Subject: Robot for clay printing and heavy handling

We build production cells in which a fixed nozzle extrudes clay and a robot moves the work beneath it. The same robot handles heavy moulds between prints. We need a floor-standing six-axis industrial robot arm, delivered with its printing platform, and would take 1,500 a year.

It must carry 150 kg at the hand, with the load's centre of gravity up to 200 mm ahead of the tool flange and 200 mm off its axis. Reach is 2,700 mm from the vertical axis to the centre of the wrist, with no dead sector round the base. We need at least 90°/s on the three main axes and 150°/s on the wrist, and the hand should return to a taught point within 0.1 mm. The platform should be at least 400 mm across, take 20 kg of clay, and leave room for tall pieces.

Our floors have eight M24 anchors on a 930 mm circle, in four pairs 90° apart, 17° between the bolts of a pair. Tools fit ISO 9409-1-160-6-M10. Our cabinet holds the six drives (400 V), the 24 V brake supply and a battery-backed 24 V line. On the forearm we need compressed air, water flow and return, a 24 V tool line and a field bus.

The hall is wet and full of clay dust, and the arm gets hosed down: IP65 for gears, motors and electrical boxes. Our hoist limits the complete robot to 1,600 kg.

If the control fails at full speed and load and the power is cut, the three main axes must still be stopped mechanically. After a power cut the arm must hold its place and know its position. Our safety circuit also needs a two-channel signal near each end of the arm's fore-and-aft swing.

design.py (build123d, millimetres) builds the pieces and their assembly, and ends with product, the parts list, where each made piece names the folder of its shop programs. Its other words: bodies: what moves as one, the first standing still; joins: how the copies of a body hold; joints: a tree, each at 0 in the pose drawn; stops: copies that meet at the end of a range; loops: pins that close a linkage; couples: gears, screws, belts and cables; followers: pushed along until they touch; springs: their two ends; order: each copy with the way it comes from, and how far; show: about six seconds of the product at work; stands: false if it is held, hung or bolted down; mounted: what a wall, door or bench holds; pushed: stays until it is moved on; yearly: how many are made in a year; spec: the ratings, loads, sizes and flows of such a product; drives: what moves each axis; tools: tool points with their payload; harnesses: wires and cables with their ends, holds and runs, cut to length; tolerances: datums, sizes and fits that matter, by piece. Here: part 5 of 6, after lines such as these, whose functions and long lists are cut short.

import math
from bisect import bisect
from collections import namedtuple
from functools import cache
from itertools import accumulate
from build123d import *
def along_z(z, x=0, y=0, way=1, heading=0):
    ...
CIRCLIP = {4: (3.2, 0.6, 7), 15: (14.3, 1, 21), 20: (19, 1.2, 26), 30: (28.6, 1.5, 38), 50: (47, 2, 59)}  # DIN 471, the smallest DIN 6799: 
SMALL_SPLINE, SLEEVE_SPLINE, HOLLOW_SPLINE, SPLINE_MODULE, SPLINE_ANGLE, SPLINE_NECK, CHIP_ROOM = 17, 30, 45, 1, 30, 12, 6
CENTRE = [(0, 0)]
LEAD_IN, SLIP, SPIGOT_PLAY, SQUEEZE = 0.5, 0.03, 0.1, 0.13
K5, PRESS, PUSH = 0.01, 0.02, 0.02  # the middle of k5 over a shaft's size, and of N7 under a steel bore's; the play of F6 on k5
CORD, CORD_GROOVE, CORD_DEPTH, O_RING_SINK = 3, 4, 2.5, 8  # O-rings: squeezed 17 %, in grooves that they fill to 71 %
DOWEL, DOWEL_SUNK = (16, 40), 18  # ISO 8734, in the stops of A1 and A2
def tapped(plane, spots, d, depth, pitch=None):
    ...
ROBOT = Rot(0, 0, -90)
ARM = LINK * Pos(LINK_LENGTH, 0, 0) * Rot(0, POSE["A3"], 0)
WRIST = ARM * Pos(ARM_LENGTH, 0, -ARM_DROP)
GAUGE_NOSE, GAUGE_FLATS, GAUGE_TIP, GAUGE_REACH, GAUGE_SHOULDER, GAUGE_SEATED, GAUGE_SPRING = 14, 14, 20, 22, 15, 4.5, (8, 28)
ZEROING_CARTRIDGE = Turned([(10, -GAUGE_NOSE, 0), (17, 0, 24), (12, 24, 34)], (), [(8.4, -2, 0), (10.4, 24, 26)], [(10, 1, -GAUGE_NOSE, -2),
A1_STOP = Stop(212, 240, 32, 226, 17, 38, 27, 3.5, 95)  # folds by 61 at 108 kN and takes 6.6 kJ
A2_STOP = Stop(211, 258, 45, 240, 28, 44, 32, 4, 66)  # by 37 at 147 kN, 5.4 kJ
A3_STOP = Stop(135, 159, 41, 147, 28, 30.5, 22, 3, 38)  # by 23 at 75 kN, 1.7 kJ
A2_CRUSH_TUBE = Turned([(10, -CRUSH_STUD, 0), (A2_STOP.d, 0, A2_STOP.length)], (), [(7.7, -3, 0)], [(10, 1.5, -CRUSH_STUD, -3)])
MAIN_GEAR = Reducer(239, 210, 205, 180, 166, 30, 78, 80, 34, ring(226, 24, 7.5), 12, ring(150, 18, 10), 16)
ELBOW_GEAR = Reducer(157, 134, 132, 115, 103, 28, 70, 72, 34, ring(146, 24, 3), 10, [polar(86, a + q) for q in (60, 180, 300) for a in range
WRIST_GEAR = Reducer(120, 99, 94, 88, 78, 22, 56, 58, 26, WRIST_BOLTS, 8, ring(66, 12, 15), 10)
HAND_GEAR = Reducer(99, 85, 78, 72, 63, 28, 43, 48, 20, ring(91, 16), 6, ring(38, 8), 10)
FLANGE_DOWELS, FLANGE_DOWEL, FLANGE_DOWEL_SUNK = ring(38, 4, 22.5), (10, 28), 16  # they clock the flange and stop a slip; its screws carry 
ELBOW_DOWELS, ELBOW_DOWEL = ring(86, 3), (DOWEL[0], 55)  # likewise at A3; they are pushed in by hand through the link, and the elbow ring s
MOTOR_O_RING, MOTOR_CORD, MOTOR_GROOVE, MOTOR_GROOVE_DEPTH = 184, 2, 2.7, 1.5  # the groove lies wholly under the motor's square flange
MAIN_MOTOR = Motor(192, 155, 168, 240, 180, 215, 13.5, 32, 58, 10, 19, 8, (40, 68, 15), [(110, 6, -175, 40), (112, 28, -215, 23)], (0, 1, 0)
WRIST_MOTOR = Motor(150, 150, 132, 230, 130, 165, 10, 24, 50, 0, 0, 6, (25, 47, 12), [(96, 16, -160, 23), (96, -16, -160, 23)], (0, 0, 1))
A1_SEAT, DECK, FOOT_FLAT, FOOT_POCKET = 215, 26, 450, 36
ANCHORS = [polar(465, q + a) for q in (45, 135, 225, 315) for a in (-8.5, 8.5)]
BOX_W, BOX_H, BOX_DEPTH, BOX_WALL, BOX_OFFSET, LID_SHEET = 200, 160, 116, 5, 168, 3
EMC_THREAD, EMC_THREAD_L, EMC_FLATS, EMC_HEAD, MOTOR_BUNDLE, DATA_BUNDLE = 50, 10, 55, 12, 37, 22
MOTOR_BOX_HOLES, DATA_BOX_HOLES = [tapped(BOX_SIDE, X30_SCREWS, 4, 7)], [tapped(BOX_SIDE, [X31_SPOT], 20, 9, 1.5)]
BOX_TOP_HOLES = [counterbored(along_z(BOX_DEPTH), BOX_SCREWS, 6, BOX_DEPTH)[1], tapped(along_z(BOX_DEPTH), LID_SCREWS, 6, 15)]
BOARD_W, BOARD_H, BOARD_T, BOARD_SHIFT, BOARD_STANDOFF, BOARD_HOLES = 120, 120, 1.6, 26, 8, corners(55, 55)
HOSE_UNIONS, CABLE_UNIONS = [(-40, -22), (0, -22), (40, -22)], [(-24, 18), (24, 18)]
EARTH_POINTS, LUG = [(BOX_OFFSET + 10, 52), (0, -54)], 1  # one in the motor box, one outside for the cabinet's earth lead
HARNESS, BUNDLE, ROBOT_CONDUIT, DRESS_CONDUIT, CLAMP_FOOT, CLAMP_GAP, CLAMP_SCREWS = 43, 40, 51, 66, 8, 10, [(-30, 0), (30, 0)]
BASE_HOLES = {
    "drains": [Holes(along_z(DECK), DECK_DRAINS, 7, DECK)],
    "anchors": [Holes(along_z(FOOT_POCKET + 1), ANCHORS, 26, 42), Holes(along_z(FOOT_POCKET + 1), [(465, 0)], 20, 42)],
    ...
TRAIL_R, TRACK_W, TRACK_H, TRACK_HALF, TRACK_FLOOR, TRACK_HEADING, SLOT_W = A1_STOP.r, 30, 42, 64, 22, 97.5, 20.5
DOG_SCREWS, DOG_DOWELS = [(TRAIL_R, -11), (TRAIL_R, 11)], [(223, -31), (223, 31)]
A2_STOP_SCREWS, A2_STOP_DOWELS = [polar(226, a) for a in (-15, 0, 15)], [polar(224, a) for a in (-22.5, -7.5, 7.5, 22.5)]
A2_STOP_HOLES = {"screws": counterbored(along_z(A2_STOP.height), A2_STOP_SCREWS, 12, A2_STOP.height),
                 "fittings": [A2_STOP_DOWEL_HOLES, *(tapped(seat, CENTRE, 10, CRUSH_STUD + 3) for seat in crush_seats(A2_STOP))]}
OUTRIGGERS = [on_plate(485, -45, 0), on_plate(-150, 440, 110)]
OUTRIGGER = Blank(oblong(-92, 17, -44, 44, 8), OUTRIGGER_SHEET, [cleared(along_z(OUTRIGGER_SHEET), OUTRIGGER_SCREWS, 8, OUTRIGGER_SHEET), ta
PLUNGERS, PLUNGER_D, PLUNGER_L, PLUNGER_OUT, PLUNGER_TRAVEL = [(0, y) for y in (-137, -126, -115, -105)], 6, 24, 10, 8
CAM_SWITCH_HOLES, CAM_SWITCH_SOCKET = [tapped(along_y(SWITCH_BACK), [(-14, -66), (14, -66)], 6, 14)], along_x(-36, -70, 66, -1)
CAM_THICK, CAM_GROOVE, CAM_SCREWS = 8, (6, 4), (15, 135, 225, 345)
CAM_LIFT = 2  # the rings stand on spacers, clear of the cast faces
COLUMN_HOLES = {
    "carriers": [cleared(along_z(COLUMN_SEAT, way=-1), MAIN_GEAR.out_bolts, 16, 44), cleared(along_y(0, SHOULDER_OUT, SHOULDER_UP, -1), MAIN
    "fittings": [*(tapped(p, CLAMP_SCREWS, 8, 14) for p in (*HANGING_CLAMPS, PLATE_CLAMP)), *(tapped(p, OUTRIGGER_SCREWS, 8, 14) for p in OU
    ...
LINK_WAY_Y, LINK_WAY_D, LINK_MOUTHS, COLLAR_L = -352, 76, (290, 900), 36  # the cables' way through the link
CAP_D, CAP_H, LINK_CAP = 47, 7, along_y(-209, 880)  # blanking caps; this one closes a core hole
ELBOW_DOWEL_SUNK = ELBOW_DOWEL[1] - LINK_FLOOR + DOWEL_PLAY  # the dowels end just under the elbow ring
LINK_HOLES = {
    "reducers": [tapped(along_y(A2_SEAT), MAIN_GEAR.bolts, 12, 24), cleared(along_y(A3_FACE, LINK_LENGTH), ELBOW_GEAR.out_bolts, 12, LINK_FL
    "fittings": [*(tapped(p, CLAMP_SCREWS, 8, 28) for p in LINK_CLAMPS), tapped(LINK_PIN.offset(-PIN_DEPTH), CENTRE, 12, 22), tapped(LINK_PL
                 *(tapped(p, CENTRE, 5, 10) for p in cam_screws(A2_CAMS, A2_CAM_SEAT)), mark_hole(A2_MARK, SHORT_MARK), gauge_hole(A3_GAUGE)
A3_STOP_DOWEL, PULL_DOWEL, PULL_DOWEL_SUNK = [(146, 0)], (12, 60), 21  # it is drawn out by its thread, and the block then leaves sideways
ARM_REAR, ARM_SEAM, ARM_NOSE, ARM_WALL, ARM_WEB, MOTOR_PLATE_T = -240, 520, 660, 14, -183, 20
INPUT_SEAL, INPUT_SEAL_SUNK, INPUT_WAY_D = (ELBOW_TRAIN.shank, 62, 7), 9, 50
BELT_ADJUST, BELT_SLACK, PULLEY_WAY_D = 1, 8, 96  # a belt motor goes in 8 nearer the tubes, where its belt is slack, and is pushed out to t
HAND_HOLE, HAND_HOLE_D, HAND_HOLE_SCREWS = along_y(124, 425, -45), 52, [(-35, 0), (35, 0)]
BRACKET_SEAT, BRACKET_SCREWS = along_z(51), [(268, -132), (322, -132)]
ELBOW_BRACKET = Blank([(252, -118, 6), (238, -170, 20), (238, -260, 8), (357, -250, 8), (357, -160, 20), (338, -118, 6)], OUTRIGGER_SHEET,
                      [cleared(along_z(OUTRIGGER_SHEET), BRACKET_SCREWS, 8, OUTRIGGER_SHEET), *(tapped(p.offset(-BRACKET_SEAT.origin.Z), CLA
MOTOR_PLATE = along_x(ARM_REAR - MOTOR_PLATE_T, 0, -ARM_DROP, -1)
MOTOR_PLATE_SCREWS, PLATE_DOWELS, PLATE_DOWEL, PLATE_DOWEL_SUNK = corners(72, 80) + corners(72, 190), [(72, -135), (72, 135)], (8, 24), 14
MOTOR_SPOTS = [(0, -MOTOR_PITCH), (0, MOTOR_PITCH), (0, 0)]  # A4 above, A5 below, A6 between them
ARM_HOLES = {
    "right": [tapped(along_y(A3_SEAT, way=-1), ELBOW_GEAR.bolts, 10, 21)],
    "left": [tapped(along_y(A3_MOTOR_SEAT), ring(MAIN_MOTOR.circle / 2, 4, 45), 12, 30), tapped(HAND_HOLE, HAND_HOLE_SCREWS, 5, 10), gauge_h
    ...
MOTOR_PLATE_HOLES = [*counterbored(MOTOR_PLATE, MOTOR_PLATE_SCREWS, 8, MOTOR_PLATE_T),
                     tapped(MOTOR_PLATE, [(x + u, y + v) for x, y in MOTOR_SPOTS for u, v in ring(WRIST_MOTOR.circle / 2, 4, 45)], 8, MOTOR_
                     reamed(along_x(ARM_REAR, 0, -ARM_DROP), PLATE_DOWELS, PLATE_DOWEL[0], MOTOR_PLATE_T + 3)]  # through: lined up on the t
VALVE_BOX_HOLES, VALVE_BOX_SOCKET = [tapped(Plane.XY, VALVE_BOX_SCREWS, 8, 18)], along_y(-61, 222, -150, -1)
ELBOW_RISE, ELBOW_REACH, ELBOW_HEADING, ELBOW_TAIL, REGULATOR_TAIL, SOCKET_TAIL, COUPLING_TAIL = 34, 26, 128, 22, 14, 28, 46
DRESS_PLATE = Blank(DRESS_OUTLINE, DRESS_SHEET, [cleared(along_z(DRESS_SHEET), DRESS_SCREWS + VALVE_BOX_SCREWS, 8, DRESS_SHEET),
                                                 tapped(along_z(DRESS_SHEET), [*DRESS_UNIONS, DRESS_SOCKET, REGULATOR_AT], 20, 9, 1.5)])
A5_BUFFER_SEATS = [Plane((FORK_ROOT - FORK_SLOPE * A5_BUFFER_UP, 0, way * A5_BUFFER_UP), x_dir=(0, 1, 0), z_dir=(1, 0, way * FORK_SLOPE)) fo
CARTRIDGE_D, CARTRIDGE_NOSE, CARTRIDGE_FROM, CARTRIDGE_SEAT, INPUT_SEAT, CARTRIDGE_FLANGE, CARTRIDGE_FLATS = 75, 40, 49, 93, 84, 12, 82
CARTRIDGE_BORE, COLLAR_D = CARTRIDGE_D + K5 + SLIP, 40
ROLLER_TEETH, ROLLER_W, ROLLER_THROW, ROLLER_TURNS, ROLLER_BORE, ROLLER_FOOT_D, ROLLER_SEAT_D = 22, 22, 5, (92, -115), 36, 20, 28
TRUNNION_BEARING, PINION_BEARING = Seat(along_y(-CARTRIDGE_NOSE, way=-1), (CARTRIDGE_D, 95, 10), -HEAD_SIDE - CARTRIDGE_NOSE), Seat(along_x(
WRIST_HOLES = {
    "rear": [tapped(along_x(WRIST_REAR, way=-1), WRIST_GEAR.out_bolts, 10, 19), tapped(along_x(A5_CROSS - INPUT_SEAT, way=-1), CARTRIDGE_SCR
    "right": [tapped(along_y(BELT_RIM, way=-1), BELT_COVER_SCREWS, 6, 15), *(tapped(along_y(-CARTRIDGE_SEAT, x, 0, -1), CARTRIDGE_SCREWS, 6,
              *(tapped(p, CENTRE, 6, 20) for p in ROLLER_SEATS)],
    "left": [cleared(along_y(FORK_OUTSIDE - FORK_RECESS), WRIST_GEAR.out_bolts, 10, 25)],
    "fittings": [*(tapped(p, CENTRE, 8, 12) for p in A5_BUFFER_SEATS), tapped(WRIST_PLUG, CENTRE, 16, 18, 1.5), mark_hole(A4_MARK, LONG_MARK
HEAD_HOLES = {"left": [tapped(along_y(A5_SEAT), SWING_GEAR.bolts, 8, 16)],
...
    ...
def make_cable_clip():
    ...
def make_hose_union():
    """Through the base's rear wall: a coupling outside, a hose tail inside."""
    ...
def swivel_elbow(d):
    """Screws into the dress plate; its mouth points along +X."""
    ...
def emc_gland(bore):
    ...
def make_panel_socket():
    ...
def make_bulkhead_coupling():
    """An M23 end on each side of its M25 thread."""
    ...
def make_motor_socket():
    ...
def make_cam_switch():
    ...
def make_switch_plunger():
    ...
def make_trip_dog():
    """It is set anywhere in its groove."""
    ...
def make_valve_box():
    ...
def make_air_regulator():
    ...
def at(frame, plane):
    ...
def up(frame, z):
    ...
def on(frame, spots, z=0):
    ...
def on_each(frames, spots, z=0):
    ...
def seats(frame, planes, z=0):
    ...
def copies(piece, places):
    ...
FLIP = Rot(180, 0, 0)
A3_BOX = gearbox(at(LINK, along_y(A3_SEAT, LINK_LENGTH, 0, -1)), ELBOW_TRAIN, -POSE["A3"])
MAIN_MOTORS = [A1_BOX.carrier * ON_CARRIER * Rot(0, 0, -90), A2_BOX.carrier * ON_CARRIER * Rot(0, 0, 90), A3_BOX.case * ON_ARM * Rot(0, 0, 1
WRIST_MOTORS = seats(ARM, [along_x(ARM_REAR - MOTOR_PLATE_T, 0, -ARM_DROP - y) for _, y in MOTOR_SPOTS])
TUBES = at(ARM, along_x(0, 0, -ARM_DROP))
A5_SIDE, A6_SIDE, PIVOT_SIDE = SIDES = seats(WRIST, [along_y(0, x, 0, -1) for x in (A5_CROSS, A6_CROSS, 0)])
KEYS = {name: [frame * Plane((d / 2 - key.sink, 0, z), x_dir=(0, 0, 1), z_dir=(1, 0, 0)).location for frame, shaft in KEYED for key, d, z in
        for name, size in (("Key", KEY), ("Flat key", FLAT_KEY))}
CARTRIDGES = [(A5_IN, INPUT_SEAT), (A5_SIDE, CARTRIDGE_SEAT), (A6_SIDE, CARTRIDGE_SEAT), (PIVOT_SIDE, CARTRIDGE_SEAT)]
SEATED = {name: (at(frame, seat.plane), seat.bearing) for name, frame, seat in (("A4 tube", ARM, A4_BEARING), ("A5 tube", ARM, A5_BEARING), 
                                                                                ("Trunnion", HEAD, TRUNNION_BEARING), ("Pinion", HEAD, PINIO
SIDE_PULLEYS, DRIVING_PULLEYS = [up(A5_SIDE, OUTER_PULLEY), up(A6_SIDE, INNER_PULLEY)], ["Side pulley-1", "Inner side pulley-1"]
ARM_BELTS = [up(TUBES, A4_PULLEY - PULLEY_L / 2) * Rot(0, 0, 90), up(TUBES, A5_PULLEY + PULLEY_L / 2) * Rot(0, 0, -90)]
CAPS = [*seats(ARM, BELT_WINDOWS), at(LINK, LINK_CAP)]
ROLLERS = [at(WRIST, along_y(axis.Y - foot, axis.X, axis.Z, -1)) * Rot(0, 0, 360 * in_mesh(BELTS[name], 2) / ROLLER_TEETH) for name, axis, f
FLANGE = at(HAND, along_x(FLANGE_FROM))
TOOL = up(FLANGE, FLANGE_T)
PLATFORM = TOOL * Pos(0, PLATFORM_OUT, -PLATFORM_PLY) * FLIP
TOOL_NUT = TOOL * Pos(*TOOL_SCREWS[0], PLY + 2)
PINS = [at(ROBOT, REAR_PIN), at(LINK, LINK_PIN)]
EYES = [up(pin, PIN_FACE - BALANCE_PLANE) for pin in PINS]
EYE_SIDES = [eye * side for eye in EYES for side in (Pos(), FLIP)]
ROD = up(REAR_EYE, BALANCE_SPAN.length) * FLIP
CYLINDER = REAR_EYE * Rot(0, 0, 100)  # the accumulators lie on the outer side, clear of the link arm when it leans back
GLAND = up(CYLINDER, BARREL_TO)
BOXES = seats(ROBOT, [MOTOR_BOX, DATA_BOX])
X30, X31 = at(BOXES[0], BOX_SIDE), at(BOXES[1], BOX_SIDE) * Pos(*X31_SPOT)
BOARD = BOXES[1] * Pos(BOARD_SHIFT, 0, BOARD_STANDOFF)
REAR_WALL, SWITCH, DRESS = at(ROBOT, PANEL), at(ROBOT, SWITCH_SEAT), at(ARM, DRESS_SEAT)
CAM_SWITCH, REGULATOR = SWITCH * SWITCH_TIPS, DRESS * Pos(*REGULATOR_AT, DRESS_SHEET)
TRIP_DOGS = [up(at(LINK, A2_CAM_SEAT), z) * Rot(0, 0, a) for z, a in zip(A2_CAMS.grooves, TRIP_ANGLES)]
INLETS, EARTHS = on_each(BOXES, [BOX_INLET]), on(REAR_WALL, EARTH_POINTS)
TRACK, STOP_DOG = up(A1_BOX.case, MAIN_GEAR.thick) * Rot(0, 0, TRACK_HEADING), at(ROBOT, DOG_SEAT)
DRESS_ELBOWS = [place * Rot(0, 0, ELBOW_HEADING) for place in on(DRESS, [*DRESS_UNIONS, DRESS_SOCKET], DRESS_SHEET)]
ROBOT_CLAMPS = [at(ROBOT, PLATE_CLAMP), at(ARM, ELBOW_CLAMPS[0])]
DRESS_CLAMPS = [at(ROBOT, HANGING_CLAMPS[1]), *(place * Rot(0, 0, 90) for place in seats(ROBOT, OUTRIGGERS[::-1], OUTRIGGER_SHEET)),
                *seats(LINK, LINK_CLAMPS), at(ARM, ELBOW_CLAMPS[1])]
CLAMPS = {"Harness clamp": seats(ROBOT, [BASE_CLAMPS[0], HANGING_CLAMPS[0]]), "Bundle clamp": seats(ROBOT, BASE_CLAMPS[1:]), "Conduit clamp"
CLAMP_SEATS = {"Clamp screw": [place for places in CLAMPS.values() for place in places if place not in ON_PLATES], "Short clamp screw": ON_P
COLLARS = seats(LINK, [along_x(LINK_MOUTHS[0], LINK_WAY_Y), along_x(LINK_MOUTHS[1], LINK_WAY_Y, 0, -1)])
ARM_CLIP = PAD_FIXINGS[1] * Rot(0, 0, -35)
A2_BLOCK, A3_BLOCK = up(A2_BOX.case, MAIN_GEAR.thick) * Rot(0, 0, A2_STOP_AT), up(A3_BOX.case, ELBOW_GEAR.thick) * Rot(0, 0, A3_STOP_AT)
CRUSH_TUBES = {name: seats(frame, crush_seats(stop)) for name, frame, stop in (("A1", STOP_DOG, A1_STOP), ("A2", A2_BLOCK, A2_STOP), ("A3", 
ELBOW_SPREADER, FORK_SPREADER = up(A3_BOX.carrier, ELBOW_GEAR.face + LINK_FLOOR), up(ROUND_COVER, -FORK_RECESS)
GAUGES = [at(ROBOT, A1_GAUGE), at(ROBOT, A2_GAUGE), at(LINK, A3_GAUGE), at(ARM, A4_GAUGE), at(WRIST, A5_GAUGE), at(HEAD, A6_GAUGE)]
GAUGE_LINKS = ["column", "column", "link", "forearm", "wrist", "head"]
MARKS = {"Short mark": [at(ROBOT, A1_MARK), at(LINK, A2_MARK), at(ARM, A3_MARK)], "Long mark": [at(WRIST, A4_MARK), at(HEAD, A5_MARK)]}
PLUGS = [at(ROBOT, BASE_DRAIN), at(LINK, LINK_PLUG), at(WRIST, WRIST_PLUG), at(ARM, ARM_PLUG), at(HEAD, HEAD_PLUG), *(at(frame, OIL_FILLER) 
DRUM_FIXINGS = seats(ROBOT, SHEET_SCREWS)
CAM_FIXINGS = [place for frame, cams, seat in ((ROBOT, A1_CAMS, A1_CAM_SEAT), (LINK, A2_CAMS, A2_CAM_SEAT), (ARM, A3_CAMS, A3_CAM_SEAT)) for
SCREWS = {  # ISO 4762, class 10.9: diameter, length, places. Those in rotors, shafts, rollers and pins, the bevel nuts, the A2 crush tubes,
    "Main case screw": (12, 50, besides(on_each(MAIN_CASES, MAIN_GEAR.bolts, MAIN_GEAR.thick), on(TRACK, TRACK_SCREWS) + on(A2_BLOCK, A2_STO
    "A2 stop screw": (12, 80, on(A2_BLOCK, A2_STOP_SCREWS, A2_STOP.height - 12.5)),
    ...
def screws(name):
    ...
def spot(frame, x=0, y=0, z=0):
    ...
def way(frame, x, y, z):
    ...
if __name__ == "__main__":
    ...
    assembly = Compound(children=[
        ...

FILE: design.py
        up(ROD, ROD_LENGTH - PISTON_L + 2.5) * o_ring(21, 2),  # Rod O-ring-1
        GLAND * plain_ring(ROD_D, 40, OIL_ROOM[1], BUSH_SEAT[1]),  # Rod bush-1
        up(GLAND, ROD_GROOVE[2] - 7) * lip_seal(ROD_D - SPIGOT_PLAY, ROD_GROOVE[0]),  # Rod seal-1
        up(GLAND, GLAND_T) * FLIP * lip_seal(ROD_D - SPIGOT_PLAY, WIPER_D, WIPER_W),  # Rod wiper-1
        at(CYLINDER, BREATHER_PORT) * make_breather(),  # Breather-1
        up(GLAND, -GLAND_RECESS / 2) * o_ring(GLAND_O_RING),  # Gland O-ring-1
        *copies(make_accumulator(), on(GLAND * FLIP, ACCUMULATORS)),  # Accumulator
        at(CYLINDER, GAUGE_PORT) * make_pressure_gauge(),  # Pressure gauge-1
        at(CYLINDER, FILL_PORT) * make_charging_valve(),  # Charging valve-1

        *copies(make_balance_pin(), PINS),  # Balance pin
        PINS[0] * make_pin_spacer(),  # Pin spacer-1
        at(CYLINDER, BURST_PORT) * make_bursting_plug(),  # Bursting plug-1
        *copies(make_eye_collar(), EYE_SIDES),  # Eye collar
        *copies(spherical_ring(True), EYES),  # Eye outer ring
        *copies(spherical_ring(False), EYES),  # Eye inner ring
        *copies(snap_ring(EYE_BORE), on_each(EYE_SIDES, CENTRE, EYE_BEARING_W / 2)),  # Eye snap ring

        BOXES[0] * make_motor_box(),  # Motor box-1
        BOXES[1] * make_data_box(),  # Data box-1
        *copies(make_box_lid(), on_each(BOXES, CENTRE, BOX_DEPTH)),  # Box lid
        INLETS[0] * emc_gland(MOTOR_BUNDLE),  # Motor gland-1
        INLETS[1] * emc_gland(DATA_BUNDLE),  # Data gland-1
        X30 * make_motor_socket(),  # Motor socket-1
        X31 * make_panel_socket(),  # Panel socket-1
        *copies(make_bulkhead_coupling(), on(REAR_WALL, CABLE_UNIONS)),  # Bulkhead coupling
        *copies(make_hose_union(), on(REAR_WALL, HOSE_UNIONS)),  # Hose union
        BOARD * make_resolver_board(),  # Resolver board-1
        *copies(make_standoff(), on(BOARD, BOARD_HOLES, -BOARD_STANDOFF)),  # Standoff
        SWITCH * make_switch_bracket(),  # Switch bracket-1
        CAM_SWITCH * make_cam_switch(),  # Cam switch-1
        *copies(make_switch_plunger(), on(CAM_SWITCH, PLUNGERS)),  # Switch plunger
        *copies(make_trip_dog(), TRIP_DOGS),  # Trip dog
        *copies(make_outrigger(), seats(ROBOT, OUTRIGGERS)),  # Outrigger
        at(ARM, BRACKET_SEAT) * make_elbow_bracket(),  # Elbow bracket-1
        *copies(conduit_clamp(HARNESS), CLAMPS["Harness clamp"]),  # Harness clamp
        *copies(conduit_clamp(BUNDLE), CLAMPS["Bundle clamp"]),  # Bundle clamp
        *copies(conduit_clamp(ROBOT_CONDUIT), ROBOT_CLAMPS),  # Conduit clamp
        *copies(conduit_clamp(DRESS_CONDUIT), DRESS_CLAMPS),  # Dress clamp
        *copies(plain_ring(ROBOT_CONDUIT, LINK_WAY_D + 0.6, 0, COLLAR_L), COLLARS),  # Conduit collar
        ARM_CLIP * make_cable_clip(),  # Cable clip-1
        DRESS * make_dress_plate(),  # Dress plate-1
        DRESS * make_valve_box(),  # Valve box-1
        REGULATOR * make_air_regulator(),  # Air regulator-1
        *copies(swivel_elbow(18), DRESS_ELBOWS[:3]),  # Hose elbow
        DRESS_ELBOWS[3] * swivel_elbow(22),  # Tool socket-1

        TRACK * make_stop_track(),  # Stop track-1
        up(TRACK, TRACK_FLOOR) * make_stop_slider(),  # Stop slider-1
        STOP_DOG * make_stop_dog(),  # Stop dog-1
        A2_BLOCK * make_a2_stop_block(),  # A2 stop block-1
        A3_BLOCK * make_a3_stop_block(),  # A3 stop block-1
        *copies(make_a1_crush_tube(), CRUSH_TUBES["A1"]),  # A1 crush tube
        *copies(plug_buffer(A1_STOP), on_each(CRUSH_TUBES["A1"], CENTRE, A1_STOP.length)),  # A1 buffer
        *copies(make_a2_crush_tube(), CRUSH_TUBES["A2"]),  # A2 crush tube
        *copies(plug_buffer(A2_STOP), on_each(CRUSH_TUBES["A2"], CENTRE, A2_STOP.length)),  # A2 buffer
        *copies(make_a3_crush_tube(), CRUSH_TUBES["A3"]),  # A3 crush tube
        *copies(plug_buffer(A3_STOP), on_each(CRUSH_TUBES["A3"], CENTRE, A3_STOP.length)),  # A3 buffer
        *copies(buffer(50, 14, 8, 10), seats(WRIST, A5_BUFFER_SEATS)),  # A5 buffer
        *copies(make_zeroing_cartridge(), GAUGES),  # Zeroing cartridge
        *copies(make_gauge_pin(), GAUGES),  # Gauge pin
        *copies(make_gauge_spring(), on_each(GAUGES, CENTRE, GAUGE_SPRING[0])),  # Gauge spring
        *copies(make_gauge_clip(), on_each(GAUGES, CENTRE, -GAUGE_NOSE - CIRCLIP[4][1])),  # Gauge clip
        *copies(make_short_mark(), MARKS["Short mark"]),  # Short mark
        *copies(make_long_mark(), MARKS["Long mark"]),  # Long mark
        *copies(make_oil_plug(), PLUGS),  # Oil plug
        TOOL * make_offset_board(),  # Offset board-1
        PLATFORM * make_platform(),  # Platform-1

        *copies(make_floor_anchor(), on(ROBOT, ANCHORS, FOOT_POCKET - 1)),  # Floor anchor
        *screws("Main case screw"),  # Main case screw
        *screws("Track screw"),  # Track screw
        *screws("Dog screw"),  # Dog screw
        *copies(dowel(*DOWEL), on(STOP_DOG, DOG_DOWELS, -DOWEL_SUNK)),  # Dog dowel
        *copies(dowel(*DOWEL), on(A2_BLOCK, A2_STOP_DOWELS, -DOWEL_SUNK)),  # A2 stop dowel
        *copies(make_pull_dowel(), on(A3_BLOCK, A3_STOP_DOWEL, -PULL_DOWEL_SUNK)),  # A3 stop dowel
        *screws("A2 stop screw"),  # A2 stop screw
        *screws("Main carrier screw"),  # Main carrier screw
        *screws("Main motor screw"),  # Main motor screw
        *screws("Main gear screw"),  # Main gear screw
        *screws("Elbow case screw"),  # Elbow case screw
        *screws("Elbow carrier screw"),  # Elbow carrier screw
        ELBOW_SPREADER * make_elbow_ring(),  # Elbow ring-1
        FORK_SPREADER * make_fork_ring(),  # Fork ring-1
        *copies(dowel(*ELBOW_DOWEL, -K5), on(A3_BOX.carrier, ELBOW_DOWELS, ELBOW_GEAR.face - ELBOW_DOWEL_SUNK)),  # Elbow dowel
        *screws("Elbow gear screw"),  # Elbow gear screw
        *screws("Stop block screw"),  # Stop block screw
        *screws("Motor plate screw"),  # Motor plate screw
        *copies(dowel(*PLATE_DOWEL), on(at(ARM, MOTOR_PLATE), PLATE_DOWELS, -MOTOR_PLATE_T - PLATE_DOWEL_SUNK)),  # Plate dowel
        *screws("Wrist motor screw"),  # Wrist motor screw
        *screws("Pulley screw"),  # Pulley screw
        *screws("Wrist case screw"),  # Wrist case screw
        *screws("Hollow carrier screw"),  # Hollow carrier screw
        *screws("Fork screw"),  # Fork screw
        *screws("Hand case screw"),  # Hand case screw
        *screws("Flange screw"),  # Flange screw
        *copies(dowel(*FLANGE_DOWEL), on(FLANGE, FLANGE_DOWELS, -FLANGE_DOWEL_SUNK)),  # Flange dowel
        *screws("Cartridge screw"),  # Cartridge screw
        *screws("A5 roller screw"),  # A5 roller screw
        *screws("A6 roller screw"),  # A6 roller screw
        *screws("Belt cover screw"),  # Belt cover screw
        *screws("A5 cover screw"),  # A5 cover screw
        *screws("End cap screw"),  # End cap screw
        *screws("Gland screw"),  # Gland screw
        *screws("Pin screw"),  # Pin screw
        *screws("Box screw"),  # Box screw
        *screws("Lid screw"),  # Lid screw
        *screws("Earth screw"),  # Earth screw
        *copies(plain_ring(8.4, 16, 0, 1.6), on_each(EARTHS, CENTRE, LUG)),  # Earth washer
        *screws("Socket screw"),  # Socket screw
        *screws("Board screw"),  # Board screw
        *screws("Switch screw"),  # Switch screw
        *screws("Bracket screw"),  # Bracket screw
        *screws("Clamp screw"),  # Clamp screw
        *screws("Short clamp screw"),  # Short clamp screw
        *screws("Pad screw"),  # Pad screw
        *screws("Tool screw"),  # Tool screw
        up(TOOL_NUT, LONG_SCREW_OUT) * make_long_tool_screw(),  # Long tool screw-1
        TOOL_NUT * hexagon_nut(10, 16, 8.4),  # Tool nut-1
        *copies(button_screw(6, 10), DRUM_FIXINGS),  # Drum screw
        *copies(button_screw(5, 16), CAM_FIXINGS),  # Cam ring screw
        *copies(plain_ring(5.3, 8, 0, CAM_LIFT), on_each(CAM_FIXINGS, CENTRE, -CAM_THICK - CAM_LIFT)),  # Cam ring spacer
        *copies(button_screw(5, 12), on(at(ARM, HAND_HOLE), HAND_HOLE_SCREWS, 4)),  # Hand hole screw
        *copies(plain_ring(10.5, 20, 0, 2), on(TOOL, TOOL_SCREWS, PLY)),  # Tool washer
        *copies(countersunk_screw(45), on(PLATFORM, PLATFORM_SCREWS)),  # Platform screw
        *copies(plain_ring(8.4, 16, 0, 1.6), on(PLATFORM * FLIP, PLATFORM_SCREWS, PLATFORM_PLY + PLY)),  # Platform washer
        *copies(make_platform_nut(), on(PLATFORM * FLIP, PLATFORM_SCREWS, PLATFORM_PLY + PLY + 1.6)),  # Platform nut
    ])


# ================================================================ the list of pieces
ORANGE, BLACK, GREY = "#e4681f paint", "#1c1d20 paint", "#77787c paint"
IRON, CAST_ALLOY, ALLOY, PROFILE = "ductile iron", "aluminium A356", "aluminium 6061-T6", "aluminium 6063-T6"  # the foundry tempers A356 to T6
C45, CROMO, GEAR_STEEL, MILD, TUBE_STEEL, SHEET = "steel C45", "alloy steel 42CrMo4", "case-hardening steel 16MnCr5", "mild steel S235", "structural steel S355", "steel DC01"
CAST_STEEL, HARD_STAINLESS, HARD_PLATE = "cast steel", "stainless steel 420", "wear steel 450 HB"


def female(holes):
    return [{"male": False, "d": row.d, "pitch": row.pitch, "from": list(row.plane.from_local_coords((x, y, 0))), "to": list(row.plane.from_local_coords((x, y, -row.depth)))}
            for row in rows_of(holes) if row.pitch for x, y in row.spots]


def male(*threads):
    return [{"male": True, "d": d, "pitch": pitch, "from": [0, 0, start], "to": [0, 0, end]} for d, pitch, start, end in threads]


def made(name, material, finish, threads=()):
    return {name: {"folder": name.lower().replace(" ", "_"), "material": material, "finish": finish, "threads": list(threads)}}


def bought(name, sold_as, grams, finish="steel", material="steel", threads=(), **more):
    return {name: {"bought": sold_as, "grams": grams, "finish": finish, "material": material, "threads": list(threads), **more}}


def reducer_pieces(size, sold_as, finish, case, disc_grams, outer, inner):
    return (bought(f"{size} reducer case", sold_as, case, finish) | bought(f"{size} cycloid disc", sold_as, disc_grams) | bought(f"{size} outer race", sold_as, outer)
            | bought(f"{size} inner race", sold_as, inner) | bought(f"{size} reducer seal", sold_as, inner // 5, "black rubber", "rubber FKM"))


def motor_pieces(size, m, sold_as, housing, cap, stator, rotor, brake, outer):
    return (bought(f"{size} motor housing", sold_as, housing, BLACK, "aluminium") | bought(f"{size} motor cap", sold_as, cap, BLACK, "aluminium")
            | bought(f"{size} motor stator", sold_as, stator, "copper") | bought(f"{size} motor rotor", sold_as, rotor, threads=female(rotor_holes(m)))
            | bought(f"{size} motor brake", sold_as, brake, "blackened steel") | bought(f"{size} motor resolver", sold_as, 250, "brass")
            | bought(f"{size} motor outer ring", sold_as, outer) | bought(f"{size} motor inner ring", sold_as, outer // 3))


def bearing_pieces(name, sold_as, grams, outer=0.7):
    return bought(f"{name} outer ring", sold_as, round(outer * grams)) | bought(f"{name} inner ring", sold_as, round((1 - outer) * grams))


def clip_piece(name, sold_as, grams):
    return bought(name, sold_as, grams, "blackened steel", "spring steel", flexible=True)


def shaft_seal(name, shaft, outside, width, grams, rubber="FKM"):
    return bought(f"{name} seal", f"rotary shaft seal {shaft} x {outside} x {width}, {rubber}", grams, "black rubber", f"rubber {rubber}")


def gland_piece(name, cables, grams):
    sold_as = f"split EMC cable gland M{EMC_THREAD}x1.5, with seal insert and screen springs for {cables} cables"
    return bought(f"{name} gland", sold_as, grams, "nickel", "brass", male((EMC_THREAD, 1.5, 0, -EMC_THREAD_L)))


def belt_piece(name, grams):
    sold_as = f"carbon-cord timing belt 8MGT, {BELT_PITCH} mm pitch, {BELT_W} wide, {belt_length(BELTS[name])} long"
    return bought(f"{name} belt", sold_as, grams, "black rubber", "rubber", flexible=True)


def pulley_piece(name, teeth, kind, grams):
    return bought(f"{name} pulley", f"{STEEL_PULLEY}, {teeth} teeth, keyway, two puller threads, {kind}", grams, threads=female(puller_holes(teeth)))


def stretched_ring(name, groove):
    """It is some 2 % smaller than its groove, so that it stays there on the way in."""
    return bought(f"{name} O-ring", f"O-ring {round(0.98 * groove)} x {CORD}, NBR 70", round(groove / 37, 1), "black rubber", "rubber NBR")


MAIN_REDUCER = "two-stage cycloidal reducer 190:1, 7000 N m, with main bearings and seal, four 16 H7 holes in the case"
ELBOW_REDUCER = "two-stage cycloidal reducer 191:1, 4400 N m, with main bearings and seal, three 16 H7 holes in the carrier and one 12 H7 in the case"
SMALL_SOCKET = spline_name("N", SMALL_SPLINE)
WRIST_REDUCER = f"cycloidal reducer 119:1, 1300 N m, with main bearings, greased and sealed, input {SMALL_SOCKET} or, if hollow, {spline_name('W', HOLLOW_SPLINE)}"
HAND_REDUCER = f"cycloidal reducer 89:1, 750 N m, with main bearings, greased and sealed, input {SMALL_SOCKET}"
LIMIT_SWITCH = "multiple limit switch, four plungers, 24 V, M12 socket"
TENSIONER = f"eccentric tension roller, toothed 8MGT, {ROLLER_TEETH} teeth, {ROLLER_W} wide, on a sealed ball bearing"
MITRE_GEAR = f"spiral mitre gear m {BEVEL_MODULE}, {BEVEL_TEETH} teeth, case-hardened and ground"
STEEL_PULLEY = f"steel timing pulley 8MGT for a {BELT_W} mm belt"
LARGE_DOWEL = "hardened dowel pin ISO 8734, 16 x 40"
PAINTED_SCREWS = ("Main case screw", "Elbow case screw", "Elbow carrier screw", "Wrist case screw", "Hand case screw", "Belt cover screw")
PIECES = {
    **made("Base", IRON, ORANGE, female(BASE_HOLES)), **made("Column", IRON, ORANGE, female(COLUMN_HOLES)),
    **made("Link arm", CAST_ALLOY, ORANGE, female(LINK_HOLES)), **made("Forearm", CAST_ALLOY, ORANGE, female(ARM_HOLES)),
    **made("Wrist body", CAST_ALLOY, ORANGE, female(WRIST_HOLES)), **made("Swing head", CAST_ALLOY, ORANGE, female(HEAD_HOLES)),
    **made("Belt cover", CAST_ALLOY, ORANGE), **made("Motor plate", ALLOY, ORANGE, female(MOTOR_PLATE_HOLES)),
    **made("A5 cover", ALLOY, BLACK), **made("Centring bush", ALLOY, "aluminium"), **made("Hand hole cover", ALLOY, BLACK), **made("Tool flange", C45, "blackened steel", female(FLANGE_HOLES)),
    **made("Drum half", SHEET, BLACK), **made("Mirrored drum half", SHEET, BLACK), **made("Cable guide", SHEET, BLACK),
    **made("A1 cam ring", PROFILE, "aluminium"), **made("A2 cam ring", PROFILE, "aluminium"), **made("A3 cam ring", PROFILE, "aluminium"),
    **made("Main input gear", GEAR_STEEL, "steel"), **made("Elbow input gear", GEAR_STEEL, "steel"),
    **made("A4 tube", CROMO, "steel"), **made("A5 tube", CROMO, "steel"), **made("A6 tube", CROMO, "steel"),
    **made("Input cartridge", C45, "steel"), **made("Side cartridge", C45, "steel"),
    **made("A5 sleeve", CROMO, "steel"), **made("A5 cross shaft", CROMO, "steel", female(A5_CROSS_SHAFT.holes)), **made("A5 pivot shaft", GEAR_STEEL, "steel"),
    **made("A6 stub shaft", GEAR_STEEL, "steel", male(*NUT_THREADS)), **made("A6 pinion shaft", CROMO, "steel", male(*NUT_THREADS)),
    **made("A6 cross shaft", CROMO, "steel", female(A6_CROSS_SHAFT.holes)), **made("A6 sleeve", CROMO, "steel"),
    **made("Barrel", TUBE_STEEL, BLACK, female(BARREL_HOLES)), **made("End cap", C45, BLACK, male(*END_CAP.threads) + female(VENT_HOLES)), **made("Gland block", "aluminium 7075-T6", BLACK, female(GLAND_HOLES)),
    **made("Eye", C45, BLACK, female(EYE_HOLES)), **made("Piston rod", CROMO, "chrome", male(*PISTON_ROD.threads)), **made("Piston", "cast iron", "steel", female(PISTON_HOLES)),
    **made("Balance pin", GEAR_STEEL, "steel"), **made("Pin spacer", C45, "blackened steel"), **made("Eye collar", "phosphor bronze", "bronze"),
    **made("Elbow ring", HARD_PLATE, ORANGE), **made("Fork ring", HARD_PLATE, "blackened steel"),
    **made("Motor box", PROFILE, BLACK, female(MOTOR_BOX_HOLES + BOX_TOP_HOLES)), **made("Data box", PROFILE, BLACK, female(DATA_BOX_HOLES + BOX_TOP_HOLES)), **made("Box lid", SHEET, BLACK),
    **made("Resolver board", "FR4", "green"), **made("Switch bracket", MILD, BLACK), **made("Outrigger", MILD, BLACK, female(OUTRIGGER.holes)),
    **made("Elbow bracket", MILD, BLACK, female(ELBOW_BRACKET.holes)), **made("Dress plate", MILD, BLACK, female(DRESS_PLATE.holes)),
    **made("Stop track", CROMO, "blackened steel"), **made("Stop slider", CROMO, "blackened steel"),
    **made("Stop dog", CAST_STEEL, BLACK), **made("A2 stop block", CAST_STEEL, BLACK, female(A2_STOP_HOLES)), **made("A3 stop block", CAST_STEEL, ORANGE),
    **made("A1 crush tube", TUBE_STEEL, BLACK), **made("A2 crush tube", TUBE_STEEL, BLACK, male(*A2_CRUSH_TUBE.threads)), **made("A3 crush tube", TUBE_STEEL, ORANGE),
    **made("Zeroing cartridge", "free-cutting steel 11SMnPb30", "blackened steel", male(*ZEROING_CARTRIDGE.threads)),
    **made("Gauge pin", HARD_STAINLESS, "steel"), **made("Gauge spring", "stainless spring steel 301", "steel"), **made("Short mark", HARD_STAINLESS, "steel"), **made("Long mark", HARD_STAINLESS, "steel"),
    **made("Offset board", "plywood", "maple"), **made("Platform", "plywood", "maple"),

    **reducer_pieces("Main", MAIN_REDUCER, GREY, 40000, 9000, 1100, 560), **bought("Main crankshaft", MAIN_REDUCER, 3900),
    **bought("Main carrier", MAIN_REDUCER, 62000, threads=female(carrier_holes(MAIN_GEAR))),
    **reducer_pieces("Elbow", ELBOW_REDUCER, GREY, 16000, 3700, 600, 300), **bought("Elbow crankshaft", ELBOW_REDUCER, 1750),
    **bought("Elbow carrier", ELBOW_REDUCER, 18000, threads=female(carrier_holes(ELBOW_GEAR))),
    **reducer_pieces("Wrist", WRIST_REDUCER, ORANGE, 5800, 1500, 380, 190), **bought("Hollow carrier", WRIST_REDUCER, 7700), **bought("Hollow eccentric", WRIST_REDUCER, 650),
    **bought("Swing reducer case", WRIST_REDUCER, 5800, ORANGE), **bought("Wrist carrier", WRIST_REDUCER, 8600, threads=female(carrier_holes(WRIST_GEAR))), **bought("Wrist eccentric", WRIST_REDUCER, 850),
    **reducer_pieces("Hand", HAND_REDUCER, ORANGE, 4400, 840, 280, 140), **bought("Hand eccentric", HAND_REDUCER, 850),
    **bought("Hand carrier", HAND_REDUCER, 5000, threads=female(carrier_holes(HAND_GEAR))),

    **motor_pieces("Main", MAIN_MOTOR, "AC servomotor 400 V, 27 N m, 16 A, 3000 rpm rated and 4500 at most, with 24 V 55 N m brake, resolver and shaft seal", 5500, 2200, 8000, 6200, 3000, 140),
    **motor_pieces("Wrist", WRIST_MOTOR, "AC servomotor 400 V, 12 N m, 8 A, 3000 rpm rated and 4500 at most, with 24 V 24 N m brake, resolver and splined shaft " + spline_name("W", SMALL_SPLINE),
                   3200, 1400, 4500, 3200, 1700, 60),
    **bearing_pieces("Shaft", "taper roller bearing 32006 X, 30 x 55 x 17", 170, 0.3), **bearing_pieces("Trunnion", "ball bearing 61815 C3, 75 x 95 x 10", 150),
    **bearing_pieces("A4 tube", "sealed ball bearing 61910-2RS C3, 50 x 72 x 12", 130), **bearing_pieces("A5 tube", "sealed ball bearing 61907-2RS C3, 35 x 55 x 10", 80),
    **bearing_pieces("Pinion", "ball bearing 6004 C3, 20 x 42 x 12", 70), **bearing_pieces("Stub", "double-row angular-contact ball bearing 3202 C3, 15 x 35 x 15.9", 70),
    **bought("Sleeve needle bearing", "needle bearing HK1516, 15 x 21 x 16", 15), **bought("Stub needle bearing", "needle bearing HK1712, 17 x 23 x 12", 12),
    **bearing_pieces("Eye", "sealed spherical roller bearing BS2-2209-2RS, 45 x 85 x 28, greased for life", 680, 0.45),
    **bought("Thrust bearing", "needle thrust bearing AXK1528 with two washers, 15 x 28 x 4", 10),
    **stretched_ring("Main case", groove_d(MAIN_GEAR)), **stretched_ring("Elbow case", groove_d(ELBOW_GEAR)), **stretched_ring("Wrist case", groove_d(WRIST_GEAR)),
    **stretched_ring("Hand case", groove_d(HAND_GEAR)), **stretched_ring("Cartridge", CARTRIDGE_D - 2 * CORD_DEPTH),
    "Motor O-ring": {"bought": f"ORING {MOTOR_O_RING}x{MOTOR_CORD}"}, "Rod O-ring": {"bought": "ORING 21x2"},
    **bought("Sealing ring", "flat sealing ring DIN 7603 8 x 12 x 1, copper, for M8", 0.5, "copper", "copper"),
    **shaft_seal("Shaft", COLLAR_D, SHAFT_BEARING[1], 7, 12), **shaft_seal("Input", *INPUT_SEAL, 16),
    **shaft_seal("Trunnion", *TRUNNION_BEARING.bearing[:2], 7, 28), **shaft_seal("Pivot", 15, 21, 3, 1), **shaft_seal("Stub", 17, 23, 3, 1),
    **bought("Input bevel", f"{MITRE_GEAR}, left hand, bore 30 with keyway", 290), **bought("Sleeve bevel", f"{MITRE_GEAR}, right hand, bore 30 with keyway", 290),
    **bought("Shaft bevel", f"{MITRE_GEAR}, left hand, bore 15 F6 with keyway", 270),
    **bought("Large shim", "shim pack DIN 988 30 x 42 x 1, chosen at assembly", 5.3), **bought("Small shim", "shim pack DIN 988 15 x 21 x 1, chosen at assembly", 1.3),
    **bought("A4 pulley", f"{STEEL_PULLEY}, {ARM_PULLEY} teeth, bore 50 F6, keyway", 800), **bought("A5 pulley", f"{STEEL_PULLEY}, {ARM_PULLEY} teeth, bore 35 F6, keyway", 910),
    **bought("Motor pulley", f"{STEEL_PULLEY}, {ARM_PULLEY} teeth, splined bore {SMALL_SOCKET}", 1430),
    **pulley_piece("Side", A5_TEETH[0], "two flanges, bore 30 F6", 460), **pulley_piece("Inner side", A6_TEETH[0], "two flanges, bore 30 F6", 560),
    **pulley_piece("Sleeve", A6_TEETH[1], "no flanges, bore 30 N7", 585), **pulley_piece("Pivot", A5_TEETH[1], "no flanges, bore 15 F6", 555),
    **bought("End washer", "countersunk shaft end washer 9 x 40 x 5", 43, "blackened steel"), "End screw": {"bought": "ISO10642 M8x20"},
    **bought("Bevel washer", "hardened washer ISO 7092, 15 x 24 x 2.5", 5.4),
    **bought("Bevel nut", "thin hexagon nut ISO 8675 M14x1.5, class 05", 12, threads=female([tapped(along_z(NUT_H), CENTRE, NUT_THREAD[0], NUT_H, NUT_THREAD[1])])),
    **belt_piece("Arm", 60), **belt_piece("A5", 79), **belt_piece("A6", 63),
    **bought("A5 roller hub", TENSIONER, 240), **bought("A6 roller hub", TENSIONER, 180), **bought("Tension roller", TENSIONER, 170),
    **bought("Key", "parallel key DIN6885 A 5 x 5 x 20, steel C45", 3.7), **bought("Flat key", "low parallel key DIN 6885-3 A 8 x 5 x 20, steel C45", 5.7),
    **clip_piece("A4 tube snap ring", "bore snap ring SB 72", 5.7), **clip_piece("A5 tube snap ring", "bore snap ring SB 55", 4.3), **clip_piece("Eye snap ring", "bore snap ring SB 85", 16),
    **clip_piece("Stub snap ring", "bore snap ring SB 35", 2.7), **clip_piece("Trunnion snap ring", "bore snap ring SB 95", 18), **clip_piece("Pinion snap ring", "bore snap ring SB 42", 3.3),
    **clip_piece("Tube circlip", "shaft circlip DIN 471 50 x 2", 10), **clip_piece("Large circlip", "shaft circlip DIN 471 30 x 1.5", 3),
    **clip_piece("Pinion circlip", "shaft circlip DIN 471 20 x 1.2", 1.5), **clip_piece("Small circlip", "shaft circlip DIN 471 15 x 1", 1), "Gauge clip": {"bought": "DIN6799 3.2", "flexible": True},
    **bought("Piston seal", "piston seal 63 x 53 with guide ring", 9, "black rubber", "rubber NBR"), **bought("Rod seal", "rod seal 32 x 40 x 7", 3, "black rubber", "rubber NBR"),
    **bought("Rod wiper", "rod wiper 32 x 42 x 5", 4, "black rubber", "rubber NBR"), **bought("Breather", "sintered bronze breather filter M10x1", 8, "brass", "brass", male((10, 1, 0, -7))),
    **bought("Rod bush", "bronze bush 32 x 40 x 15", 58, "bronze", "bronze"), "Gland O-ring": {"bought": f"ORING {GLAND_O_RING}x{CORD}"},
    **bought("Accumulator", "diaphragm accumulator 1.4 l, 300 bar, nitrogen, with port seal", 5400, BLACK, threads=male((22, 1.5, 0, -12))),
    **bought("Pressure gauge", "pressure gauge 50 mm, 0 to 315 bar, back entry, with port seal", 150, threads=male((16, 1.5, 0, -10))),
    **bought("Charging valve", "self-closing hydraulic charging coupling M16x1.5, 400 bar, with port seal and cap", 70, "zinc steel", threads=male((16, 1.5, 0, -10))),
    **bought("Bursting plug", f"bursting disc in a screw plug M16x1.5, {BURST_BAR} bar, with port seal", 40, "zinc steel", threads=male((16, 1.5, 0, -10))),
    **bought("Oil plug", "taper screw plug DIN906 M16x1.5, steel, hexagon socket 8", 12.3, "blackened steel", MILD, [male((16, 1.5, 0, -10))[0] | {"taper": "1:16"}]),
    **bought("Motor socket", "heavy-duty connector 24 B, bulkhead housing with earth rail and six modules, each for three 40 A and two 10 A contacts, 830 V", 420, GREY, "aluminium"),
    **bought("Panel socket", "M23 panel socket, 12 poles", 70, "nickel", "brass", male((20, 1.5, 0, -SOCKET_TAIL))),
    **bought("Bulkhead coupling", "M23 bulkhead coupling, 12 poles, plugged from both sides, thread M25x1.5", 140, "nickel", "brass", male((25, 1.5, 0, -SOCKET_TAIL))),
    **bought("Tool socket", "M23 angled panel socket, 12 poles", 110, "nickel", "brass", male((20, 1.5, 0, -22))),
    **bought("Hose union", "bulkhead hose fitting M20x1.5, 1/2 inch", 140, "brass", "brass", male((20, 1.5, 0, -28))),
    **bought("Hose elbow", "swivel elbow hose fitting M20x1.5, 1/2 inch, with self-closing coupling", 170, "brass", "brass", male((20, 1.5, 0, -22))),
    **bought("Standoff", "hexagon standoff M3x8, male and female", 2, "brass", "brass", male((3, 0.5, 0, -6)) + female([tapped(along_z(BOARD_STANDOFF), CENTRE, 3, 6)])),
    **bought("Cam switch", LIMIT_SWITCH, 650, "#8d93a0 paint", "aluminium", female(CAM_SWITCH_HOLES)), **bought("Switch plunger", LIMIT_SWITCH, 5),
    **bought("Trip dog", "clamp-in trip dog for a 6 mm cam groove, with spreading screw", 35, "blackened steel"),
    **gland_piece("Motor", 6, 210), **gland_piece("Data", 7, 260),
    **bought("Valve box", "field-bus valve box 24 V with mounting foot", 1100, "#d4d2c6 paint", "aluminium", female(VALVE_BOX_HOLES)),
    **bought("Air regulator", "air regulator with gauge and outlet coupling, 10 bar", 420, BLACK, "aluminium", male((20, 1.5, 0, -14))),
    **bought("Conduit clamp", "hinged conduit clamp, 51 mm", 95, "black plastic", "PA6"), **bought("Dress clamp", "hinged conduit clamp, 66 mm", 120, "black plastic", "PA6"),
    **bought("Harness clamp", "hinged cable clamp, 43 mm", 80, "black plastic", "PA6"), **bought("Bundle clamp", "hinged cable clamp, 40 mm", 75, "black plastic", "PA6"),
    **bought("Cable clip", "steel P-clip 32 mm for M12", 45, "zinc steel"), **bought("Conduit collar", "split rubber conduit grommet, 51 mm", 95, "black rubber", "rubber EPDM"),
    **bought("A1 buffer", "polyurethane plug buffer 27 x 6", 6, "black rubber", "rubber"), **bought("A2 buffer", "polyurethane plug buffer 32 x 6", 9, "black rubber", "rubber"),
    **bought("A3 buffer", "polyurethane plug buffer 22 x 6", 4, "black rubber", "rubber"), **bought("A5 buffer", "polyurethane stop buffer 50 x 14 M8", 55, "black rubber", "rubber", male((8, 1.25, 0, -10))),
    **bought("Dog dowel", LARGE_DOWEL, 63), **bought("A2 stop dowel", LARGE_DOWEL, 63), **bought("Elbow dowel", "hardened dowel pin 16 h6 x 55", 87),
    **bought("A3 stop dowel", "hardened dowel pin with pulling thread ISO 8735, 12 x 60", 50),
    **bought("Plate dowel", "hardened dowel pin ISO 8734, 8 x 24", 9.4), **bought("Flange dowel", "hardened dowel pin ISO 8734, 10 x 28", 17),
    **bought("Blanking cap", f"end cap VK {CAP_D} x {CAP_H}, NBR", 9, "black rubber", "rubber NBR"),
    **bought("Cam ring spacer", "spacer 5.3 x 8 x 2", 0.45, "zinc steel"), "Earth washer": {"bought": "ISO7089 M8"},
    **bought("Floor anchor", "anchor bolt M24 with nut and washer", 350, "zinc steel", threads=male((24, 3, 0, 1 - FOOT_POCKET))),
    **{name: {"bought": f"ISO4762 M{d}x{length}", "finish": ORANGE if name in PAINTED_SCREWS else "zinc steel"} for name, (d, length, _) in SCREWS.items()},
    "Drum screw": {"bought": "ISO7380 M6x10"}, "Cam ring screw": {"bought": "ISO7380 M5x16"}, "Hand hole screw": {"bought": "ISO7380 M5x12", "finish": "blackened steel"},
    "Long tool screw": {"bought": f"ISO4017 M10x{LONG_SCREW}", "finish": "zinc steel"}, "Tool nut": {"bought": "ISO4032 M10"}, "Tool washer": {"bought": "ISO7089 M10"},
    "Platform screw": {"bought": "ISO10642 M8x45"}, "Platform washer": {"bought": "ISO7089 M8"}, "Platform nut": {"bought": "ISO7040 M8"},
}

# ================================================================ the order of assembly; each step also says which body its copies move with
BODIES, JOINS, CHANNELS = {}, [], range(1, len(PLUNGERS) + 1)


def named(piece, last, first=1):
    return [f"{piece}-{k}" for k in range(first, last + 1)]


def pair(piece, k):
    return named(piece, 2 * k, 2 * k - 1)


def put(parts, frame=None, travel=0, path=None):
    """Parts {body: copies} come along the frame's axis, from behind if travel is negative, or along a path in that frame."""
    names = []
    for link, some in parts.items():
        some = [some] if isinstance(some, str) else some
        names += some
        if link:
            BODIES.setdefault(link, []).extend(some)
    if path:
        return {"put": names, "path": [way(frame, *move) for move in path]}
    return {"put": names, "from": way(frame, 0, 0, math.copysign(1, travel)), "travel": abs(travel)} if travel else {"put": names}


def group(name, steps, frame, travel=0, path=None):
    return [{"group": name, "steps": steps}, put({None: "@" + name}, frame, travel, path)]


def screwed(link, name, first=1, last=None):
    _, length, places = SCREWS[name]
    return put({link: named(name, last or len(places), first)}, places[first - 1], length + 1)


def one_by_one(link, name, places, first, last, travel=30):
    return [put({link: f"{name}-{k}"}, places[k - 1], travel) for k in range(first, last + 1)]


def cams_on(link, k, frame, travel):
    first, last = 4 * k - 3, 4 * k
    return [put({link: named("Cam ring spacer", last, first)}, frame, travel), put({link: f"A{k} cam ring-1"}, frame, travel), *one_by_one(link, "Cam ring screw", CAM_FIXINGS, first, last)]


def pressed(link, copy, seat, frame, travel=0, path=None, join="press"):
    JOINS.append([copy, seat, join])
    return put({link: copy}, frame, travel, path)


def clipped(link, copy, shaft, frame, travel=0, path=None):
    return pressed(link, copy, shaft, frame, travel, path, "snap")


def bearing(name, k, outer, housing, inner, shaft, frame, travel):
    JOINS.extend([[f"{name} outer ring-{k}", housing, "press"], [f"{name} inner ring-{k}", shaft, "press"]])
    return put({outer: f"{name} outer ring-{k}", inner: f"{name} inner ring-{k}"}, frame, travel)


def seat_bearing(name, outer, housing, inner, shaft, travel):
    """The bearing, and the snap ring that locks it."""
    place = SEATED[name][0]
    return [bearing(name, 1, outer, housing, inner, shaft, place, travel), clipped(outer, f"{name} snap ring-1", housing, place, travel)]


def eye_bearing(k, eye, link):
    JOINS.append([f"Eye outer ring-{k}", f"Eye-{k}", "press"])
    steps = [put({eye: f"Eye outer ring-{k}", link: f"Eye inner ring-{k}"}, EYES[k - 1], 60)]
    for j in (2 * k - 1, 2 * k):
        steps += [clipped(eye, f"Eye snap ring-{j}", f"Eye-{k}", EYE_SIDES[j - 1], 20), put({link: f"Eye collar-{j}"}, EYE_SIDES[j - 1], 20)]
    return steps


def key(link, name, k, out=0):
    return put({link: f"{name}-{k}"}, KEYS[name][k - 1], path=[(0, 0, 6), (out, 0, 0)] if out else [(0, 0, 60)])


def gauge(k):
    link, pin, frame = GAUGE_LINKS[k - 1], f"gauge pin {k}", GAUGES[k - 1]
    return group(f"gauge {k}", [put({link: f"Zeroing cartridge-{k}"}), put({link: f"Gauge spring-{k}"}, frame, 30), put({pin: f"Gauge pin-{k}"}, frame, 60),
                                clipped(pin, f"Gauge clip-{k}", f"Gauge pin-{k}", frame, path=[(-15, 0, 0)])], frame, 25)


def mark(link, casting, name, k):
    return pressed(link, f"{name}-{k}", casting, MARKS[name][k - 1], 40)


def end_stop(name, link, block, frame, welded=True):
    JOINS.extend([tube, block, "weld"] for tube in named(f"{name} crush tube", 2) if welded)
    steps = [put({link: block}), *one_by_one(link, f"{name} crush tube", CRUSH_TUBES[name], 1, 2, 20)]
    steps += [pressed(link, f"{name} buffer-{k}", f"{name} crush tube-{k}", place, 20) for k, place in enumerate(CRUSH_TUBES[name], 1)]
    return group(f"{name} stop", steps, frame, 90)


def dowels(link, name, count, seat, frame):
    JOINS.extend([copy, seat, "press"] for copy in named(name, count))
    return put({link: named(name, count)}, frame, 40)


def plug(link, k):
    return put({link: f"Oil plug-{k}"}, PLUGS[k - 1], 30)


def tensioner(name, k):
    return [put({"wrist": f"{name} roller hub-1", f"{name} roller": f"Tension roller-{k}"}, ROLLERS[k - 1], 70), screwed("wrist", f"{name} roller screw")]


def clamp(link, name, k):
    place = CLAMPS[name][k - 1]
    screw = next(kind for kind, places in CLAMP_SEATS.items() if place in places)
    first = 2 * CLAMP_SEATS[screw].index(place) + 1
    return [put({link: f"{name}-{k}"}, place, 20), screwed(link, screw, first, first + 1)]


def reducer(size, k, case, carrier, carrier_copy=None, case_copy=None):
    return {case: [case_copy or f"{size} reducer case-{k}", f"{size} reducer seal-{k}", *pair(f"{size} outer race", k)],
            carrier: [carrier_copy or f"{size} carrier-{k}", *pair(f"{size} inner race", k)]}


def two_stage(axis, size, k, case, carrier):
    return (reducer(size, k, case, carrier) | {f"{axis} crank {i}": f"{size} crankshaft-{3 * k - 3 + i}" for i in (1, 2, 3)}
            | {f"{axis} disc {i}": f"{size} cycloid disc-{2 * k - 2 + i}" for i in (1, 2)})


def one_stage(size, k, case, carrier, kind, shaft, discs=None, case_copy=None):
    parts = reducer(size, k, case, carrier, f"{kind} carrier-1", case_copy)
    for link, wheel in zip(discs or (carrier, carrier), pair(f"{size} cycloid disc", k)):
        parts.setdefault(link, []).append(wheel)
    return parts | {shaft: f"{kind} eccentric-1"}


def sealed(size, k, parts, frame, travel):
    """A reducer goes in with the O-ring on its spigot."""
    return group(f"{size.lower()} reducer {k}", [put(parts), put({next(iter(parts)): f"{size} case O-ring-{k}"}, frame, -60)], frame, travel)


def motor(size, k, link, rotor):
    return {link: [f"{size} motor {part}-{k}" for part in ("housing", "cap", "stator", "brake", "resolver")] + pair(f"{size} motor outer ring", k),
            rotor: [f"{size} motor rotor-{k}", *pair(f"{size} motor inner ring", k)]}


def main_motor(k, link, size, copy):
    rotor, frame = f"A{k} rotor", MAIN_MOTORS[k - 1]
    steps = [put(motor("Main", k, link, rotor)), put({rotor: f"{size} input gear-{copy}"}, frame, 60)]
    face_seal = [put({link: f"Motor O-ring-{k}"}, frame, -900)] if size == "Main" else []
    steps += [] if face_seal else [put({rotor: "Sealing ring-1"}, frame, 20)]
    return [*face_seal, *group(f"A{k} motor", [*steps, screwed(rotor, f"{size} gear screw", copy, copy)], frame, -900), screwed(link, "Main motor screw", 4 * k - 3, 4 * k)]


def tube_pulley(k, travel):
    """The belt is hung on its flanged pulley, and the two slide on together: it is too thick to pass between a flange and the chamber's wall."""
    name = f"A{k + 3}"
    steps = [put({f"{name} shaft": f"{name} pulley-1"}), put({"forearm": f"Arm belt-{k}"}, ARM_BELTS[k - 1], path=[(-12, 0, 0), (0, 0, -40)])]
    return [key(f"{name} shaft", "Key", k, travel), *group(f"{name} tube drive", steps, TUBES, travel - 10)]


def belt_motor(k):
    """Its pulley enters the slack belt, which a finger holds through the window; then the motor is pushed outward."""
    rotor, frame, inward = f"A{k + 3} rotor", WRIST_MOTORS[k - 1], math.copysign(BELT_SLACK, MOTOR_SPOTS[k - 1][1])
    steps = [put(motor("Wrist", k, "forearm", rotor)), put({rotor: f"Motor pulley-{k}"}, frame, 50), screwed(rotor, "Pulley screw", k, k)]
    return [*group(f"A{k + 3} motor", steps, frame, path=[(0, inward, 0), (0, 0, -120)]), screwed("forearm", "Wrist motor screw", 4 * k - 3, 4 * k),
            pressed("forearm", f"Blanking cap-{k}", "Forearm-1", CAPS[k - 1], 20)]


def cartridge(k, housing, link, shaft, bevel, bevel_key):
    """Two bearings, a shaft, its seal and its bevel gear between shims. The shaft is pressed into the outer bearing while an anvil can still back its cone."""
    frame = CARTRIDGES[k - 1][0]
    return [put({"wrist": housing}), put({"wrist": f"Cartridge O-ring-{k}"}, frame, -50),
            bearing("Shaft", 2 * k, "wrist", housing, link, shaft, frame, 40), put({link: shaft}, frame, 110), bearing("Shaft", 2 * k - 1, "wrist", housing, link, shaft, frame, -50),
            pressed("wrist", f"Shaft seal-{k}", housing, frame, 180), put({link: f"Large shim-{2 * k - 1}"}, frame, -30), key(link, "Flat key", bevel_key, -30),
            pressed(link, bevel, shaft, frame, -40), put({link: f"Large shim-{2 * k}"}, frame, -20), clipped(link, f"Large circlip-{k}", shaft, frame, -20)]


def bevel_shaft(k, name, housing, casting, link, shaft, bevel_key, frame, travel, way_in):
    """The shaft goes in with its bearing. Its gear comes through the side of the casting, along a frame and path."""
    steps = [put({link: shaft}), bearing(name, 1, housing, casting, link, shaft, frame, -60)]
    steps += [clipped(link, "Pinion circlip-1", shaft, frame, -45)] if name == "Pinion" else []
    steps += [put({link: f"Small shim-{k}"}, frame, -30), key(link, "Key", bevel_key)]
    return [*group(f"{name.lower()} shaft", steps, frame, travel), clipped(housing, f"{name} snap ring-1", casting, frame, travel),
            *(put({link: f"{part}-{k}"}, **way_in) for part in ("Shaft bevel", "Bevel washer", "Bevel nut"))]


def side_drive(k, link, shaft, inner=()):
    frame = CARTRIDGES[k][0]
    steps = [*cartridge(k + 1, f"Side cartridge-{k}", link, shaft, f"Sleeve bevel-{k}", 2 * k), key(link, "Flat key", 2 * k + 1), *inner]
    built, fitted = group(f"{link} unit", steps, frame, path=[(0, 0, MESH_WAY), (0, 0, 200)])
    return [built, fitted | {"lead": MESH_LEAD, "at": spot(frame)}, screwed("wrist", "Cartridge screw", 4 * k + 1, 4 * k + 4)]


def belt_drive(k, name):
    """The belt is hung on its flanged pulley, and the two slide on together."""
    link = f"{name} cross"
    steps = [put({link: DRIVING_PULLEYS[k - 1]}), put({"wrist": f"{name} belt-1"}, PIVOT_SIDE, path=[(-12, 0, 0), (0, 0, 40)])]
    return [*group(f"{name} belt drive", steps, PIVOT_SIDE, 70), put({link: f"End washer-{k}"}, PIVOT_SIDE, 40), put({link: f"End screw-{k}"}, PIVOT_SIDE, 40), *tensioner(name, k)]
